**Rotisserie mesh basket for our small air fryer oven**

**Who and why**
- For owners who want chips, nuts, wings or coffee beans browned all round without stirring.
- The basket turns on the oven's spit. We supply both.

**Volume, cost, maker**
- 100,000 a year; factory cost aim 5 US dollars.
- We make metal housewares: turning, enamelling, presswork, brazing and welding, tube and wire work, spinning, plating and polishing. Suppliers cover castings, cloth and sheet of all kinds, hardware, ceramics and silicone.

**Use**
- Holds at least 1.4 litres and 800 g.
- Food must turn over, not just slide, at 2 to 6 rpm.
- At least half of the round surface open to the air.
- Nothing 5 mm across or larger falls out; oil and crumbs do.
- Filled and emptied with the spit in place, through an opening of at least 65 x 120 mm. Nothing comes loose when it is opened.
- One finger opens it with 3 to 12 N. It stays shut with all the food lying on the closure.
- The spit comes out without tools, as it also serves for roasts. In use, the basket resists 25 N along it.

**Fit in the oven**
- Drive socket: 5 mm square bar.
- Hanger opposite: open slot for a round journal, 3 mm diameter and 3 mm between shoulders. Its middle is 221 mm from the driven tip, with 6 mm of room beyond.
- Last 15 mm of spit at each end clear for socket, hanger and lifting fork.
- Everything that turns stays inside a 155 mm circle round the spit.
- At most 350 g empty, with spit.

**Environment**
- Air to 220 °C, hot fat and salt.
- Food contact rules for our markets.
- 500 dishwasher cycles without rust or flaking.

---

**What the food does to the basket**

The brief allows 800 g, which is 7.8 N. I design for 900 g, or 9 N, and since the basket turns, every part of the wall takes that load once a turn, the closure included. A heap lying 30 mm off the axis asks the spit for 0.9 × 9.81 × 0.03 = 0.26 N·m. At 6 rpm the acceleration at the wall is about 0.02 m/s², so nothing clings there. Food on a smooth wall will slide at the bottom, and something has to lift it.

**A long drum with a door in its side**

An opening in the end would be simple to make, but the spit runs through the end. A full lid there has to slide off along the bar and becomes a loose part, which the brief rules out. So the opening goes in the side, with a hinged door.

The 155 mm circle would allow a drum of about 137 mm, if I keep 9 mm outside the rim for a finger catch. That drum reaches 1.4 litres at about 100 mm of length, too short for a 120 mm opening. I go slimmer and longer: 119 mm over the rims, 163 mm long, with 151 mm between the end floors. The inside radius is 58 mm, so it holds π × 5.8² × 15.1 = 1.6 litres.

**An open wall**

Perforated sheet with 4.5 mm holes at 6 mm pitch is 51% open. Once rims, door borders and edge strips are taken off, about 41% of the round surface is left, which misses the target. Expanded metal with an 8 x 4 mm diamond and 0.6 mm strands is 69% open and wastes no punched slugs. It is bought 0.4 mm thick, so it springs round the caps. The same mesh serves wall and door.

Everything is stainless 304, except the latch wire and the screw. Enamelled or plated steel would have to survive 500 washes on hundreds of cut strands.

**Ends, edges and the lifting vane**

Each end cap is a 0.5 mm drawn dish, recessed 5.5 mm, with its rim turned back over the mesh and rolled flat on it. The rim hides the cut strands and gives a seam welder a 1.5 mm land. The pair weighs about 103 g; in 0.8 mm sheet it would add 62 g and break the mass limit. The cost aim decides that both ends come from one set of tools. The 56 vents in each are 4.5 mm, under the 5 mm limit.

The wall's two cut edges at the doorway need covering and stiffening. I fold a 0.6 mm strip over each and stake its legs together through a row of diamonds, which turns an open U into a box. These rails carry the hinges on one side and the latch's keeper on the other.

One vane, 30 mm high, stands inward about opposite the door and lifts the food once a turn. Its holes let oil through.

**Drive and clamp**

If a screw drove the drum by friction at the bar's flat, 2.5 mm off the axis, it would need 0.26 / 0.0025 = 104 N of grip. Square holes, 5.2 mm on the 5 mm bar, carry the torque by shape instead, and the screw only stops sliding. Dry, at a friction of 0.3 on two faces, 50 N at the tip holds 30 N; with oil, at 0.15, it holds only 15 N. So the tip stands in a groove turned round the bar, 4.4 mm wide and 4 mm in diameter, which is 0.5 mm below the flats. Its shoulders stop the sliding even when the screw is only lightly tightened, and the screw must back out 0.7 of a turn before it lets go. Run in beside the groove, it holds by friction alone, so the owner has to feel the tip drop in. The spit still needs a mark that shows the place. One bracket and one bought M4 thumbscrew are therefore enough, and a second set would be money for nothing.

The groove lies 19 mm from the hanger, where a roast bends the bar little. With 3 kg in the middle, the hanger carries 15 N: that gives 15 × 19 / 6.3 = 45 MPa in the groove, against 15 × 110.5 / 20.8 = 80 MPa in the middle of the bar.

The bracket is a 1.5 mm L, 14 mm wide. Its leg starts to yield near 110 N: 110 × 9.75 / 5.25 = 204 MPa. Beside the square hole the foot is only 8.8 mm wide, and relies on its welds to the cap. On an M4 screw that takes only about 0.09 N·m, which firm fingers exceed. Before release the bracket needs thicker sheet, sized for a firm twist; as drawn, it must be tightened lightly.

**A door that must hold its own food**

The door is a 0.6 mm frame hemmed round its mesh. It swings outward, so shut, its free edge rests on the latch rail and cannot fall into the drum. Two bought 24 x 16 mm butt hinges sit close to the caps. Rolled knuckles on the frame would need their own tooling and a loose pin.

For the latch, a sliding bolt needs a guide that fills with fat, and it leaves the door rattling. I use one bent piece of 301 spring wire. Two noses snap past the keeper's edge, their sloping flanks draw the door shut, and the same wire ends in a finger loop. With 1.2 mm wire I estimate 7.5 N at the loop to open it, and 14 N on the door before it slips without friction. Both go with the fourth power of the diameter: 1.5 mm would need about 18 N from the finger, and 1.0 mm would hold only about 7 N. A clip holds the legs down, so no weld lies where the wire bends.

**Making 100,000 a year**

Vane, rails, clip and bracket suit progressive dies. The caps are drawn and pierced, the door frame is blanked and struck to its curve, and the latch comes off a wire former. The spit is sawn from drawn square bar, and its neck and groove are turned. Mesh, hinges and thumbscrew are bought. Electropolishing the welded drum takes off burrs and weld tint, and leaves no coating to flake.

**Assembly**

1. Spot weld the vane to the wall while the ends are open, and the bracket to one cap.
2. Fit the caps over the spit, which lines up their square holes. Roll and seam weld both rims while no rail is in the roller's way, then weld the vane's tabs.
3. Slide the rails on; pinch, stake and weld them.
4. Hem the door over its mesh; add latch and clip.
5. Lay the door in place, latch it, and only then weld the hinges. The latch's fit then doesn't depend on where the rails landed.
6. Draw the spit out, electropolish, slide it back until its groove lies under the screw, and run the screw in.

**Against the brief**

- Capacity (1.4 litres): met, 1.6 litres. 800 g: designed for 900 g, to be tested.
- Turning over: to be tested.
- Open surface (50%): met, about 55%, from (256 × 151 + 67 × 135) × 0.69 / (366 × 163).
- Retention (5 mm): met. The largest holes are the 4.5 mm vents; gaps round the door reach 2 mm.
- Opening (65 x 120 mm): met, 74 x 151 mm. The door swings about 200 degrees and stays attached.
- Finger force and staying shut: 7.5 N and 14 N by estimate, to be tested. Staying shut after a hard pull: not yet met.
- Spit out without tools: met. Holding 25 N: met by shape, to be tested. On a plain bar with oily faces, at a friction of 0.15, it would need 83 N at the tip, uncomfortably near the 110 N of the bracket's leg, and the foot might give sooner beside its hole: 83 × 9.75 / 3.3 = 245 MPa if its welds don't help. The thicker bracket must cover this too. With the tip in the groove, 30 N along the spit bends the leg with only 30 × 5.5 / 5.25 = 31 MPa.
- Oven interfaces: met. The spit is 5 mm square and 225 mm long, 4 mm of it beyond the journal's middle, where there is room for 6 mm. That leaves the 221 mm to the driven tip, and the neck is 3 mm long and 3 mm in diameter.
- Clear spit (15 mm): met, 17 mm beyond the thumbscrew's grip and 34 mm at the drive end.
- Swing circle (155 mm): met, about 137 mm over the finger loop.
- Mass (350 g): met, about 300 g.
- 220 °C and food contact: the steels suit the heat; the latch's spring after long heating is to be tested, and so are hot fat, salt and the 500 washes. Food contact isn't shown: I need the list of markets, then tests of metal release to their rules.
- Cost: not costed; parts and labour have to be priced against the 5 dollars before release. One cap tooling, one mesh, stock hinges and a single clamp serve it.

The latch has no lift stop and takes a set from about 14 N at the loop. A hard pull reaches that, and a slack latch can spill hot food, so the clip must reach out over the legs and stop them just past release; where it touches them is to be worked out, so that the tolerances of wire and clip still leave it between release and set, and then tried.

Some weak spots stay open. Leaning on the fully open door with more than about 11 N at its edge twists the hinge rail, so the rail must be stiffened or the open door given a rest. A 0.4 mm slit into each hollow rim, across the doorway, and the vane's open hem will catch fat: the slits must be welded shut, and the hem opened enough to rinse. The centre of mass sits about 8 mm off the spit, which costs the drive about 0.02 N·m; the oven's motor must be checked for the 0.28 N·m this makes with the food.

I haven't yet put the latch's lift stop, the thicker bracket, the spit's mark or the cures for these weak spots into the model below, and I won't release it without them.

design.py (build123d, millimetres) builds the pieces and their assembly, and ends with product, the parts list, where each made piece names the folder of its shop programs. Its other words: bodies: what moves as one, the first standing still; joins: how the copies of a body hold; joints: a tree, each at 0 in the pose drawn; after: joints that move first; holds_by: the pair that keeps a setting, or hand, or load; lifted: off the floor for this move; stops: copies that meet at the end of a range; order: each copy with the way it comes from, and how far; show: about six seconds of the product at work; stands: false if it is held, hung or bolted down; set: formed after fitting; comes_out: pulls right out; spins: how it spins; part_of: the larger machine; limbs: a latch, tab or flap that bends as part of its piece; carries: the load of its use; yearly: how many are made in a year; spec: the ratings, loads, sizes and flows of such a product; turn: leaves its place by turning.

FILE: design.py
"""Rotisserie mesh basket for an air fryer oven. The spit lies along x; angles run about it, from the door's hinge."""
from math import acos, atan, cos, degrees, hypot, pi, radians, sin, sqrt

from build123d import *
from build123d.topology import SkipClean


DRUM_D, DRUM_L = 119, 163
SHEET = 0.5  # caps and vane
CORNER = 1  # cut corners of the sheet pieces
WALL_R = 58  # inside of the mesh, where it lies on the caps
POSE = -71

# Spit: 5 mm square drive for the oven's socket, 3 mm neck for its hanger
SPIT_L, SPIT, SPIT_CORNER, SPIT_OUT = 225, 5, 0.5, 28
HEAD_L, NECK_L, NECK_D = 2.5, 3, 3
SPIT_END_D, SPIT_CHAMFER = 5.2, 0.9  # the turned chamfers take off only the bar's corners
SQUARE_HOLE = SPIT + 0.2

# End caps: each rim is rolled down flat on the mesh, and seam welded through that land
CAP_H, CAP_BEND, RIM_W, RIM_STEP_R = 6, 1.5, 4, 1
PINCH = 0.04  # by which the rims squeeze the mesh
VENT_D = 4.5
VENT_RINGS = [(19, 8), (29, 12), (39, 12), (49, 24)]  # radius, number
FLOOR_X = DRUM_L / 2 - CAP_H

# Mesh: stock expanded metal, cut to size through its bonds and sprung round the caps; its strands are drawn flat
MESH_T, LONG_WAY, SHORT_WAY, STRAND = 0.4, 8, 4, 0.6
OPENING = 1 - STRAND * hypot(LONG_WAY, SHORT_WAY) / (LONG_WAY * SHORT_WAY)
MESH_EDGE = 0.25  # straight edges are cropped just past the middle of the bonds
WALL_CELLS, DOOR_CELLS = (20, 70), (18, 20)  # diamonds along, round
WALL_START, DOOR_MESH_START = 81.5, 3
MESH_R, RAIL_R = WALL_R + MESH_T / 2, WALL_R + MESH_T

# Rails: strips folded over the wall's cut edges, between the closed rims
FRAME_T, RAIL_W, LATCH_RAIL_AT = 0.6, 8, 84
RAIL_TAB_W, RAIL_TAB_L, RAIL_PLAY = 6, 7, 0.1  # the outer leg ends at the rims, the inner one in a tab on each cap's floor
RAIL_L, RAIL_FOLD_L = DRUM_L - 2 * RIM_W - RAIL_PLAY, 2 * FLOOR_X - 4 * FRAME_T - RAIL_PLAY
RAIL_GAP = RAIL_R - sqrt(WALL_R**2 - (RAIL_W / 2) ** 2)  # pinched until both legs bear on the curved mesh
STAKE_D, STAKE_AT, STAKES = 2.5, 1.6, 18  # the legs are staked together through a row of diamonds, and welded there to a box
KEEPER_W, KEEPER_L, KEEPER_CORNER = 18, 17.5, 2  # it runs on straight from the rail, so that its edge stands clear of the wall

# Door: a narrow frame, hemmed over all four edges of its mesh
DOOR_L, DOOR_MID, DOOR_ARC = 2 * FLOOR_X, 42.5, 82
DOOR_WINDOW_L, DOOR_WINDOW_ARC, DOOR_WINDOW_R = 135, 66, 3
HEM_T, FRAME_R = MESH_T + 2 * FRAME_T, RAIL_R + FRAME_T

# Hinges: stock butt hinges, close to the caps, which take the open door's leverage
HINGE_L, LEAF_W, LEAF_T, HINGE_X = 24, 8, 0.8, 62
PIN_D, PIN_HEAD_D, PIN_HEAD_H, BORE, CURL = 1.5, 2.4, 0.4, 1.6, 280
KNUCKLE_W, KNUCKLE_GAP = 6, 0.15
NOTCH = 2  # from the hinge line to each leaf's edge
LAND = 5  # each leaf lies tangent on its seat, so many degrees from the hinge line
HINGE_R = (FRAME_R + LEAF_T + BORE / 2) / cos(radians(LAND))
DOOR_TILT = degrees((hypot(FRAME_R, RAIL_W / 2) - FRAME_R + HEM_T) / HINGE_R)  # shut, its free edge lies on the latch rail
DOOR_OPEN = round(180 + 2 * LAND + 2 * degrees(atan(BORE / 2 / LEAF_W)) - DOOR_TILT, 1)  # the leaves meet

# Latch: one loop of spring wire; the sloping flanks of its noses press behind the keeper's edge and draw the door shut
WIRE, LATCH_W, LATCH_GAP = 1.2, 11, 0.4
WIRE_BEND = 1.5 * WIRE
LATCH_R = FRAME_R + WIRE / 2
LEG_AT, ROOT_AT = 74, 83.5  # between these each leg lies on the door's frame
HEEL_DIP, HEEL_L = 10, 2.5  # behind them it slopes down to the heel, which lies on the mesh
LEG_BENDS = [(2, 18.2), (81, 2.3), (-155, 2.4), (55, 2.4)]  # angle toward the spit, straight after it: spring, flank, upright, finger loop
LATCH_PRELOAD, LATCH_LIFT = 1.5, 4.5  # degrees: the spring is bent further than it sits; a finger lifts it to free the door
CLIP_T, CLIP_W, CLIP_FOOT, CLIP_ANGLE = 1.2, 5, 6, 30  # a saddle holds the legs down, so that no weld lies where they bend
CLIP_RAMP = (WIRE - 3 * CLIP_T * (1 - cos(radians(CLIP_ANGLE)))) / sin(radians(CLIP_ANGLE))
CLIP_AT = ROOT_AT - degrees(CLIP_W / 2 / LATCH_R)

# Vane
VANE_H, VANE_FOOT, VANE_BEND = 30, 8, 0.5
VANE_HOLES, VANE_PITCH, VANE_ROWS = 13, 9, (10, 20)
HEM = 2.5  # on the free edge
TAB_L, TAB_FROM, TAB_TO = 8, 4, 22  # a tab at each end of the blade lies on the cap's floor
VANE_AT = 226  # about opposite the door; the thumbscrew points the same way
VANE_L, VANE_FLAT = 2 * (FLOOR_X - VANE_BEND - SHEET), VANE_FOOT - VANE_BEND - SHEET
VANE_R = sqrt(WALL_R**2 - (VANE_FLAT / 2) ** 2)

# Clamp
BRACKET_T, BRACKET_W, BRACKET_H, BRACKET_CORNER = 1.5, 14, 15, 2
FOOT_L, LEG_OFF = 8, 8.5  # from the spit's axis to the foot's end, and to the leg's outer face
SCREW_D, SCREW_PITCH, SCREW_L, SCREW_AT = 4, 0.7, 12, 10.5
GROOVE_D, GROOVE_L = 4, SCREW_D + 0.4  # turned round the spit; the screw's tip stands in it
GROOVE_AT = SPIT_OUT + CAP_H - SHEET - SCREW_AT  # from the spit's head to the groove's middle
THREAD_L = 3  # the M4 hole is extruded toward the spit and tapped
PIP_D, PIP_H, PIP_AT, PIP_PITCH = 1.8, 0.4, 5.5, 9  # two pips in the leg, clear of the bend
GRIP_W, GRIP_H, GRIP_T, GRIP_TURN = 12, 9, 2, 12


def polar(radius, angle):
    return radius * cos(radians(angle)), radius * sin(radians(angle))


def curved(radius, thickness, length, start, end, corner=0):
    """A piece of cylinder wall between two angles."""
    with BuildPart() as wall:
        with BuildSketch(Plane.XY.rotated((start, 0, 0))):
            with Locations((0, radius + thickness / 2)):
                Rectangle(length, thickness)
        revolve(axis=Axis.X, revolution_arc=end - start)
        if corner:
            fillet(wall.edges().sort_by(SortBy.LENGTH)[:4], corner)
    return wall.part


def mesh(cells):
    """Diamond mesh round the drum, from the angle 0 on: a ring one diamond long, repeated along the spit."""
    along, around = cells
    step, edge = (degrees(size / MESH_R) for size in (SHORT_WAY, MESH_EDGE))
    a, b = OPENING * LONG_WAY / 2, OPENING * SHORT_WAY / 2
    with BuildPart() as diamond:
        with BuildSketch(Plane.XZ.offset(-WALL_R)):
            Polygon((a, 0), (0, b), (-a, 0), (0, -b))
        extrude(amount=2 * MESH_T, both=True)
    with BuildPart() as ring:
        add(curved(WALL_R, MESH_T, LONG_WAY, 0, around * step + 2 * edge))
        with Locations([Rot(edge + row * step / 2, 0, 0) * Pos(side * LONG_WAY / 2, 0, 0)
                        for row in range(2 * around + 1) for side in ((-1, 1) if row % 2 else (0,))]):
            add(diamond.part, mode=Mode.SUBTRACT)
    first, *others = GridLocations(LONG_WAY, 0, along, 1) * ring.solid()
    with SkipClean():
        return first.fuse(*others, glue=True)


def make_wall_mesh():
    return mesh(WALL_CELLS)


def make_door_mesh():
    return mesh(DOOR_CELLS)


def cap_section(closed):
    """A recessed dish; its rim turns back over the mesh and is rolled down flat on it."""
    corner, bead = CAP_BEND + SHEET / 2, (DRUM_D / 2 - WALL_R) / 2
    step = acos(1 - (DRUM_D / 2 - SHEET - RAIL_R + PINCH) / (2 * RIM_STEP_R))
    land = RIM_W - SHEET / 2 - bead - 2 * RIM_STEP_R * sin(step)
    with BuildSketch(Plane.XZ) as section:
        with BuildLine():
            floor = Line((0, SHEET / 2), (WALL_R - SHEET / 2 - corner, SHEET / 2))
            heel = JernArc(floor @ 1, floor % 1, corner, 90)
            wall = PolarLine(heel @ 1, CAP_H - SHEET - corner - bead, 90)
            end = JernArc(wall @ 1, wall % 1, bead, -180)
            if closed:
                for way in (-1, 1):
                    end = JernArc(end @ 1, end % 1, RIM_STEP_R, way * degrees(step))
            PolarLine(end @ 1, land if closed else land + 2 * RIM_STEP_R * step, -90)
        trace(line_width=SHEET)
    return section.sketch


def make_end_cap(closed=True):
    with BuildPart() as cap:
        revolve(cap_section(closed), Axis.Z)
        with BuildSketch():
            RectangleRounded(SQUARE_HOLE, SQUARE_HOLE, SPIT_CORNER)
            for radius, number in VENT_RINGS:
                with PolarLocations(radius, number):
                    Circle(VENT_D / 2)
        extrude(amount=SHEET, mode=Mode.SUBTRACT)
    return cap.part


def make_vane():
    """Its foot lies on z = 0, and the blade stands up from the foot's -y edge."""
    back, bend = VANE_FLAT / 2 - VANE_FOOT, VANE_BEND + SHEET / 2
    mid = back + SHEET / 2
    with BuildPart() as vane:
        with BuildSketch(Plane.YZ):
            with BuildLine():
                blade = FilletPolyline((VANE_FLAT / 2, SHEET / 2), (mid, SHEET / 2), (mid, VANE_H - VANE_BEND - SHEET), radius=bend)
                hem = JernArc(blade @ 1, (0, 1), bend, -180)
                PolarLine(hem @ 1, HEM, -90)
            trace(line_width=SHEET)
        extrude(amount=VANE_L / 2, both=True)
        fillet(vane.edges().filter_by(Axis.Y).group_by(Axis.Z)[-1] + vane.edges().filter_by(Axis.Z).group_by(Axis.Y)[-1], CORNER)
        with BuildSketch(Plane.XY.offset(TAB_FROM)):
            with BuildLine():
                root = JernArc((VANE_L / 2, mid), (1, 0), bend, -90)
                PolarLine(root @ 1, TAB_L - VANE_BEND - SHEET, -90)
            trace(line_width=SHEET)
            mirror(about=Plane.YZ)
        extrude(amount=TAB_TO - TAB_FROM)
        fillet(vane.edges().filter_by(Axis.X).group_by(Axis.Y)[0], CORNER)
        with BuildSketch(Plane.XZ.offset(-back)):
            with Locations([(0, row) for row in VANE_ROWS]):
                with GridLocations(VANE_PITCH, 0, VANE_HOLES, 1):
                    Circle(VENT_D / 2)
        extrude(amount=-SHEET, mode=Mode.SUBTRACT)
    return vane.part


def make_hinge_rail(gap=RAIL_GAP):
    """Its outer leg lies on z = 0; the mesh enters the fold from +y."""
    with BuildPart() as rail:
        with BuildSketch():
            Rectangle(RAIL_L, RAIL_W)
        extrude(amount=FRAME_T)
        with BuildSketch(Plane.YZ):
            with BuildLine():
                fold = JernArc((-RAIL_W / 2, FRAME_T / 2), (-1, 0), (gap + FRAME_T) / 2, 180)
                mouth = PolarLine(fold @ 1, RAIL_W - pi * (gap - RAIL_GAP) / 2, 0) @ 1
            trace(line_width=FRAME_T)
        extrude(amount=RAIL_FOLD_L / 2, both=True)
        with BuildSketch(Plane.XZ.offset(-mouth.X)):
            with BuildLine():
                root = JernArc((RAIL_FOLD_L / 2, mouth.Y), (1, 0), 1.5 * FRAME_T, -90)
                PolarLine(root @ 1, RAIL_TAB_L - 2 * FRAME_T, -90)
            trace(line_width=FRAME_T)
            mirror(about=Plane.YZ)
        extrude(amount=RAIL_TAB_W)
        fillet(rail.edges().filter_by(Axis.X).group_by(Axis.Z)[0], CORNER)
        if gap == RAIL_GAP:
            with Locations((0, STAKE_AT)), GridLocations(LONG_WAY, 0, STAKES, 1):
                Cylinder(STAKE_D / 2, gap, align=(Align.CENTER, Align.CENTER, Align.MAX))
    return rail.part


def make_latch_rail(gap=RAIL_GAP):
    """The same strip, with the keeper on its outer leg."""
    with BuildPart() as rail:
        add(make_hinge_rail(gap))
        with BuildSketch() as keeper:
            Rectangle(KEEPER_W, KEEPER_L, align=(Align.CENTER, Align.MIN))
            fillet(keeper.vertices().group_by(Axis.Y)[-1], KEEPER_CORNER)
        extrude(amount=FRAME_T)
    return rail.part


def make_door_frame():
    """Its middle lies on the z axis. The curved hems run right through; the straight ones butt on them, and are laser welded there."""
    start = 90 - DOOR_ARC / 2
    with BuildPart() as frame:
        with BuildSketch(Plane.XY.rotated((start, 0, 0))):
            with Locations((0, MESH_R)):
                SlotOverall(DOOR_L, HEM_T)
                SlotOverall(DOOR_L - 2 * FRAME_T, MESH_T, mode=Mode.SUBTRACT)
                Rectangle(DOOR_WINDOW_L, HEM_T, align=(Align.CENTER, Align.MAX), mode=Mode.SUBTRACT)
        revolve(axis=Axis.X, revolution_arc=DOOR_ARC)
        with BuildSketch(Plane.YZ):
            with BuildLine(mode=Mode.PRIVATE):
                arc = CenterArc((0, 0), MESH_R, start, DOOR_ARC)
            SlotArc(arc, HEM_T)
            SlotArc(arc, MESH_T, mode=Mode.SUBTRACT)
        extrude(amount=DOOR_WINDOW_L / 2, both=True)
        add(curved(WALL_R - HEM_T, 3 * HEM_T, DOOR_WINDOW_L, 90 - DOOR_WINDOW_ARC / 2, 90 + DOOR_WINDOW_ARC / 2, DOOR_WINDOW_R), mode=Mode.SUBTRACT)
    return frame.part


def leaf(side, width, places):
    """Half a hinge round the x axis, on that side of it in z, with knuckles of that width at those places."""
    radius = (BORE + LEAF_T) / 2
    with BuildPart() as knuckle:
        with BuildSketch(Plane.YZ):
            with BuildLine():
                root = Line((-radius, side * NOTCH), (-radius, 0))
                JernArc(root @ 1, root % 1, radius, side * CURL)
            trace(line_width=LEAF_T)
        extrude(amount=width / 2, both=True)
    with BuildPart() as half:
        with BuildSketch(Plane.XZ.offset(BORE / 2)):
            with Locations((0, side * (NOTCH + LEAF_W) / 2)):
                RectangleRounded(HINGE_L, LEAF_W - NOTCH, CORNER / 2)
        extrude(amount=LEAF_T)
        with Locations([(x, 0, 0) for x in places]):
            add(knuckle.part)
    return half.part


def make_hinge_leaf():
    """The fixed half, with the pin, which is headed at both ends."""
    with BuildPart() as fixed:
        add(leaf(-1, KNUCKLE_W, [side * (HINGE_L - KNUCKLE_W) / 2 for side in (-1, 1)]))
        with Locations(Plane.YZ):
            Cylinder(PIN_D / 2, HINGE_L)
        with Locations([Plane.YZ.offset(side * (HINGE_L + PIN_HEAD_H) / 2) for side in (-1, 1)]):
            Cylinder(PIN_HEAD_D / 2, PIN_HEAD_H)
    return fixed.part


def make_hinge_flap():
    return leaf(1, HINGE_L - 2 * (KNUCKLE_W + KNUCKLE_GAP), [0])


def latch_leg():
    """The middle line of one leg, from the heel to the finger loop."""
    with BuildLine(Plane.YZ.offset(LATCH_W / 2)) as leg:
        end = CenterArc((0, 0), LATCH_R, LEG_AT, ROOT_AT - LEG_AT)
        dip = JernArc(end @ 0, -(end % 0), WIRE_BEND, -HEEL_DIP)
        Line(dip @ 1, dip @ 1 + dip % 1 * HEEL_L)
        for angle, straight in LEG_BENDS:
            bend = JernArc(end @ 1, end % 1, WIRE_BEND, angle)
            end = Line(bend @ 1, bend @ 1 + bend % 1 * straight)
    return leg.wire()


def make_latch():
    """Both ends of the wire meet in the middle of the heel."""
    side, inward = latch_leg(), Vector(-WIRE_BEND, 0, 0)
    with BuildPart() as latch:
        with BuildLine() as path:
            add(side)
            for tip, way, stop in (side @ 0, -(side % 0), LATCH_GAP / 2), (side @ 1, side % 1, 0):
                corner = TangentArc(tip, tip + way * WIRE_BEND + inward, tangent=way)
                Line(corner @ 1, (stop, (corner @ 1).Y, (corner @ 1).Z))
            mirror(about=Plane.YZ)
        with BuildSketch(Plane(path.wire() @ 0, z_dir=path.wire() % 0)):
            Circle(WIRE / 2)
        sweep(path=path.wire())
    return latch.part


def make_latch_clip():
    """A saddle over both legs of the latch, its feet on z = 0."""
    radius = 1.5 * CLIP_T
    with BuildPart() as clip:
        with BuildSketch(Plane.XZ):
            with BuildLine():
                crown = PolarLine((0, WIRE + CLIP_T / 2), LATCH_W / 2, 0)
                shoulder = JernArc(crown @ 1, crown % 1, radius, -CLIP_ANGLE)
                ramp = PolarLine(shoulder @ 1, CLIP_RAMP, -CLIP_ANGLE)
                ankle = JernArc(ramp @ 1, ramp % 1, radius, CLIP_ANGLE)
                PolarLine(ankle @ 1, CLIP_FOOT, 0)
            trace(line_width=CLIP_T)
        extrude(amount=CLIP_W / 2, both=True)
        fillet(clip.edges().filter_by(Axis.Z).group_by(Axis.X)[-1], CORNER)
        mirror(about=Plane.YZ)
    return clip.part


def make_bracket():
    """Its foot lies on z = 0 round the spit; the leg stands at +x."""
    mid, inward = LEG_OFF - BRACKET_T / 2, (Align.CENTER, Align.CENTER, Align.MAX)
    with BuildPart() as bracket:
        with BuildSketch(Plane.XZ):
            with BuildLine():
                FilletPolyline((-FOOT_L, BRACKET_T / 2), (mid, BRACKET_T / 2), (mid, BRACKET_H), radius=1.5 * BRACKET_T)
            trace(line_width=BRACKET_T)
        extrude(amount=BRACKET_W / 2, both=True)
        fillet(bracket.edges().filter_by(Axis.X).group_by(Axis.Z)[-1] + bracket.edges().filter_by(Axis.Z).group_by(Axis.X)[0], BRACKET_CORNER)
        with BuildSketch():
            RectangleRounded(SQUARE_HOLE, SQUARE_HOLE, SPIT_CORNER)
        extrude(amount=BRACKET_T, mode=Mode.SUBTRACT)
        with Locations(Plane.YZ.offset(LEG_OFF) * Pos(0, SCREW_AT)):
            Cylinder((SCREW_D + BRACKET_T) / 2, THREAD_L, align=inward)
            Hole(SCREW_D / 2, THREAD_L)
        with Locations(Plane.YZ.offset(LEG_OFF) * Pos(0, PIP_AT)), GridLocations(PIP_PITCH, 0, 2, 1):
            Cylinder(PIP_D / 2, BRACKET_T + PIP_H, align=inward)
            Hole(PIP_D / 2, PIP_H)
    return bracket.part


def make_spit():
    """Square bar along z, from the head at z = 0 to the drive end."""
    top, low, neck = SPIT_END_D / 2 + SPIT_CHAMFER, SPIT_END_D / 2, NECK_D / 2
    shoulder = HEAD_L + NECK_L
    groove, start, end = GROOVE_D / 2, GROOVE_AT - GROOVE_L / 2, GROOVE_AT + GROOVE_L / 2
    with BuildPart() as spit:
        with BuildSketch(Plane.XZ):
            Polygon((0, 0), (low, 0), (top, SPIT_CHAMFER), (top, HEAD_L - SPIT_CHAMFER), (low, HEAD_L), (neck, HEAD_L), (neck, shoulder), (low, shoulder),
                    (top, shoulder + SPIT_CHAMFER), (top, start), (groove, start), (groove, end), (top, end), (top, SPIT_L - SPIT_CHAMFER), (low, SPIT_L), (0, SPIT_L), align=None)
        revolve(axis=Axis.Z)
        with BuildSketch():
            RectangleRounded(SPIT, SPIT, SPIT_CORNER)
        extrude(amount=SPIT_L, mode=Mode.INTERSECT)
    return spit.part


def make_thumbscrew():
    """Spade-head thumb screw, its tip at z = 0."""
    with BuildPart() as screw:
        with BuildSketch(Plane.XZ):
            with Locations((0, SCREW_L + GRIP_H / 2 - 1)):
                Ellipse(GRIP_W / 2, GRIP_H / 2)
        extrude(amount=GRIP_T / 2, both=True)
        fillet(screw.edges().filter_by(GeomType.ELLIPSE), GRIP_T / 4)
        Cylinder(SCREW_D / 2, SCREW_L, align=(Align.CENTER, Align.CENTER, Align.MIN))
        with Locations((0, 0, SCREW_L)):
            Cone(SCREW_D / 2, GRIP_T / 4, GRIP_T, align=(Align.CENTER, Align.CENTER, Align.MIN))
        chamfer(screw.edges().sort_by(Axis.Z)[0], SCREW_PITCH / 2)
    return screw.part


DRUM = Pos(0, 0, DRUM_D / 2) * Rot(POSE, 0, 0)
DOOR = DRUM * Pos(0, HINGE_R, 0) * Rot(-DOOR_TILT, 0, 0) * Pos(0, -HINGE_R, 0)
SQUARE = DRUM * Rot(VANE_AT, 0, 0)
NEAR, FAR = Location(Plane((0, 0, 0), (0, 1, 0), (-1, 0, 0))), Location(Plane.YZ)
SCREW = SQUARE * Pos(-FLOOR_X - SHEET - SCREW_AT, GROOVE_D / 2, 0) * Rot(-90, 0, 90 - GRIP_TURN)

if __name__ == "__main__":
    cap, fixed, flap = make_end_cap(), make_hinge_leaf(), make_hinge_flap()
    assembly = Compound(children=[
        DRUM * Rot(WALL_START, 0, 0) * make_wall_mesh(),  # Wall mesh-1
        *[SQUARE * end * Pos(0, 0, FLOOR_X) * cap for end in (NEAR, FAR)],  # End cap
        SQUARE * Rot(degrees(VANE_FOOT / 2 / WALL_R), 0, 0) * Pos(0, VANE_R, 0) * Rot(90, 0, 0) * make_vane(),  # Vane-1
        DRUM * Rot(-LAND, 0, 0) * Pos(0, RAIL_R, 0) * Rot(-90, 0, 0) * make_hinge_rail(),  # Hinge rail-1
        DRUM * Rot(LATCH_RAIL_AT, 0, 0) * Pos(0, RAIL_R, 0) * Rot(-90, 0, 180) * make_latch_rail(),  # Latch rail-1
        *[DRUM * Pos(x, HINGE_R, 0) * Rot(-LAND, 0, 0) * fixed for x in (-HINGE_X, HINGE_X)],  # Hinge leaf
        *[DOOR * Pos(x, HINGE_R, 0) * Rot(LAND, 0, 0) * flap for x in (-HINGE_X, HINGE_X)],  # Hinge flap
        DOOR * Rot(DOOR_MID - 90, 0, 0) * make_door_frame(),  # Door frame-1
        DOOR * Rot(DOOR_MESH_START, 0, 0) * make_door_mesh(),  # Door mesh-1
        DOOR * make_latch(),  # Latch-1
        DOOR * Rot(CLIP_AT, 0, 0) * Pos(0, FRAME_R, 0) * Rot(-90, 0, 0) * make_latch_clip(),  # Latch clip-1
        SQUARE * NEAR * Pos(0, 0, FLOOR_X + SHEET) * make_bracket(),  # Bracket-1
        SQUARE * Pos(-DRUM_L / 2 - SPIT_OUT, 0, 0) * FAR * make_spit(),  # Spit-1
        SCREW * make_thumbscrew(),  # Thumbscrew-1
    ])


def outward(angle):
    return [0, *polar(1, POSE + angle)]


STEEL = {"material": "stainless steel 304", "finish": "stainless steel"}
MESH = f"expanded metal, stainless 304, mesh {LONG_WAY} x {SHORT_WAY}, strand {STRAND} x {MESH_T}, cut to"
BUTT_HINGE = {"bought": f"butt hinge {HINGE_L} x {2 * LEAF_W} x {LEAF_T}, stainless 304, riveted pin, undrilled", **STEEL}

AXLE, HINGE = [0, 0, DRUM_D / 2], list((DRUM * Pos(0, HINGE_R, 0)).position)

product = {
    "name": "Rotisserie mesh basket",
    "yearly": 100000,
    "part_of": "air fryer oven",
    "stands": False,

    "pieces": {
        **{name: {"bought": f"{MESH} {along * LONG_WAY} x {around * SHORT_WAY + 2 * MESH_EDGE}", **STEEL}
           for name, (along, around) in (("Wall mesh", WALL_CELLS), ("Door mesh", DOOR_CELLS))},
        "End cap": {"folder": "end_cap", **STEEL, "set": True},
        "Vane": {"folder": "vane", **STEEL},
        "Hinge rail": {"folder": "hinge_rail", **STEEL, "set": True},
        "Latch rail": {"folder": "latch_rail", **STEEL, "set": True},
        "Door frame": {"folder": "door_frame", **STEEL, "set": True},
        "Latch": {"folder": "latch", **STEEL, "material": "stainless spring steel 301"},
        "Latch clip": {"folder": "latch_clip", **STEEL},
        "Bracket": {"folder": "bracket", **STEEL,
                    "threads": [{"male": False, "d": SCREW_D, "pitch": SCREW_PITCH, "from": [LEG_OFF, 0, SCREW_AT], "to": [LEG_OFF - THREAD_L, 0, SCREW_AT]}]},
        "Spit": {"folder": "spit", **STEEL},
        "Hinge leaf": BUTT_HINGE,
        "Hinge flap": BUTT_HINGE,
        "Thumbscrew": {"bought": f"spade-head thumb screw M{SCREW_D} x {SCREW_L}, stainless A2", **STEEL, "grams": 2.5,
                       "threads": [{"male": True, "d": SCREW_D, "pitch": SCREW_PITCH, "from": [0, 0, 0], "to": [0, 0, SCREW_L - 1]}]},
    },
    "bodies": {"drum": ["Wall mesh-1"], "door": ["Door frame-1", "Door mesh-1", "Latch-1", "Latch clip-1", "Hinge flap-1", "Hinge flap-2"],
               "spit": ["Spit-1"], "screw": ["Thumbscrew-1"]},
    "joins": [
        *[["Vane-1", piece, "weld"] for piece in ("Wall mesh-1", "End cap-1", "End cap-2")],  # spot welds, on the foot and on both tabs
        *[[f"End cap-{n}", "Wall mesh-1", how] for n in (1, 2) for how in ("weld", "crimp")],  # rims rolled flat, then seam welded all round
        *[[rail, "Wall mesh-1", how] for rail in ("Hinge rail-1", "Latch rail-1") for how in ("weld", "crimp")],  # pinched shut, staked and spot welded
        *[[f"End cap-{n}", rail, "weld"] for n in (1, 2) for rail in ("Hinge rail-1", "Latch rail-1")],  # a spot weld on each tab, a laser seam at each rim
        ["Bracket-1", "End cap-1", "weld"],  # spot welds
        *[[piece, "Door frame-1", "weld"] for piece in ("Door mesh-1", "Latch clip-1", "Hinge flap-1", "Hinge flap-2")],  # spot welds
        ["Latch-1", "Door mesh-1", "weld"],  # a resistance weld at each end of the wire, in the idle heel
        *[[f"Hinge leaf-{n}", "Hinge rail-1", "weld"] for n in (1, 2)],  # laser seams, made last with the door latched: that sets the latch's fit
    ],
    "joints": [
        {"name": "door", "type": "hinge", "on": "drum", "moves": "door", "at": HINGE, "axis": [-1, 0, 0], "range": [0, DOOR_OPEN],
         "after": {"latch": LATCH_LIFT}, "lifted": True,
         "holds_by": ["Latch-1", "Latch rail-1"]},
        {"name": "thumbscrew", "type": "screw", "on": "drum", "moves": "screw", "at": list(SCREW.position), "axis": outward(VANE_AT),
         "pitch": SCREW_PITCH, "range": [0, 360 * (LEG_OFF - GROOVE_D / 2) / SCREW_PITCH], "comes_out": True},
        {"name": "spit", "type": "slide", "on": "drum", "moves": "spit", "at": AXLE, "axis": [-1, 0, 0], "range": [-SPIT_OUT - DRUM_L, SPIT_L - SPIT_OUT],
         "after": {"thumbscrew": 360}, "holds_by": ["Thumbscrew-1", "Spit-1"], "comes_out": True},
    ],
    "limbs": [{"name": "latch", "of": "Latch-1", "box": [[-LATCH_W, -DRUM_D / 2, 0], [LATCH_W, polar(LATCH_R, ROOT_AT)[0], DRUM_D]],
               "at": list((DOOR * Pos(0, *polar(LATCH_R, ROOT_AT))).position), "axis": [-1, 0, 0],
               "range": [0, LATCH_LIFT]}],  # the legs bend along their length, not only at the clip
    "stops": [{"joint": "door", "at": 0, "between": ["Door frame-1", "Latch rail-1"]},
              *[{"joint": "door", "at": DOOR_OPEN, "between": [f"Hinge flap-{n}", f"Hinge leaf-{n}"]} for n in (1, 2)]],
    "spins": {"axis": [1, 0, 0], "at": AXLE},  # it does not spin freely: the oven's socket drives it by the spit
    "carries": [{"on": ["Wall mesh-1"], "newtons": 9}],  # 900 g of food
    "spec": {"size": [SPIT_L, None, DRUM_D], "grams": 300, "celsius": [5, 250], "rpm": 4,
             "loads": [{"on": "Door mesh-1", "newtons": 9, "way": outward(DOOR_MID)}, {"on": "Vane-1", "newtons": 4.5, "way": outward(VANE_AT + 90)},
                       {"joint": "spit", "newtons": 30}]},
    "order": [
        {"put": ["Wall mesh-1"]},
        {"put": ["Vane-1"], "from": [1, 0, 0], "travel": DRUM_L},
        {"group": "clamp end", "steps": [{"put": ["End cap-1"]}, {"put": ["Bracket-1"], "from": [-1, 0, 0], "travel": 20}]},
        {"put": ["@clamp end"], "from": [-1, 0, 0], "travel": 20},
        {"put": ["Spit-1"], "from": [-1, 0, 0], "travel": SPIT_L},  # it lines the far cap's square hole up
        {"put": ["End cap-2"], "from": [1, 0, 0], "travel": 50},  # both rims are rolled and welded now, while no rail is in the roller's way
        *[{"put": [rail], "turn": {"at": AXLE, "axis": [1, 0, 0], "angle": turn}, "from": outward(at + turn), "travel": 20}
          for rail, at, turn in (("Hinge rail-1", -LAND, 12), ("Latch rail-1", LATCH_RAIL_AT, -12))],
        {"group": "door", "steps": [{"put": ["Door mesh-1"]}, {"put": ["Door frame-1"], "from": outward(DOOR_MID), "travel": 30},
                                    *[{"put": [piece], "from": outward(CLIP_AT), "travel": 20} for piece in ("Latch-1", "Latch clip-1")]]},
        {"put": ["@door"], "from": outward(LATCH_RAIL_AT), "travel": 70},
        *[{"put": [f"Hinge leaf-{n}", f"Hinge flap-{n}"], "from": outward(0), "travel": 20} for n in (1, 2)],
        {"put": ["Thumbscrew-1"], "from": outward(VANE_AT), "travel": 20},
    ],
    "show": [
        {"move": {"spin": 470}, "seconds": 2.5, "steady": True},
        {"move": {"latch": LATCH_LIFT}, "seconds": 0.3},
        {"move": {"door": 130}, "seconds": 1.2},
        {"move": {"door": 0}, "seconds": 1},
        {"move": {"latch": 0}, "seconds": 0.2},
        {"move": {"spin": 720}, "seconds": 1.4, "steady": True},
    ],
}
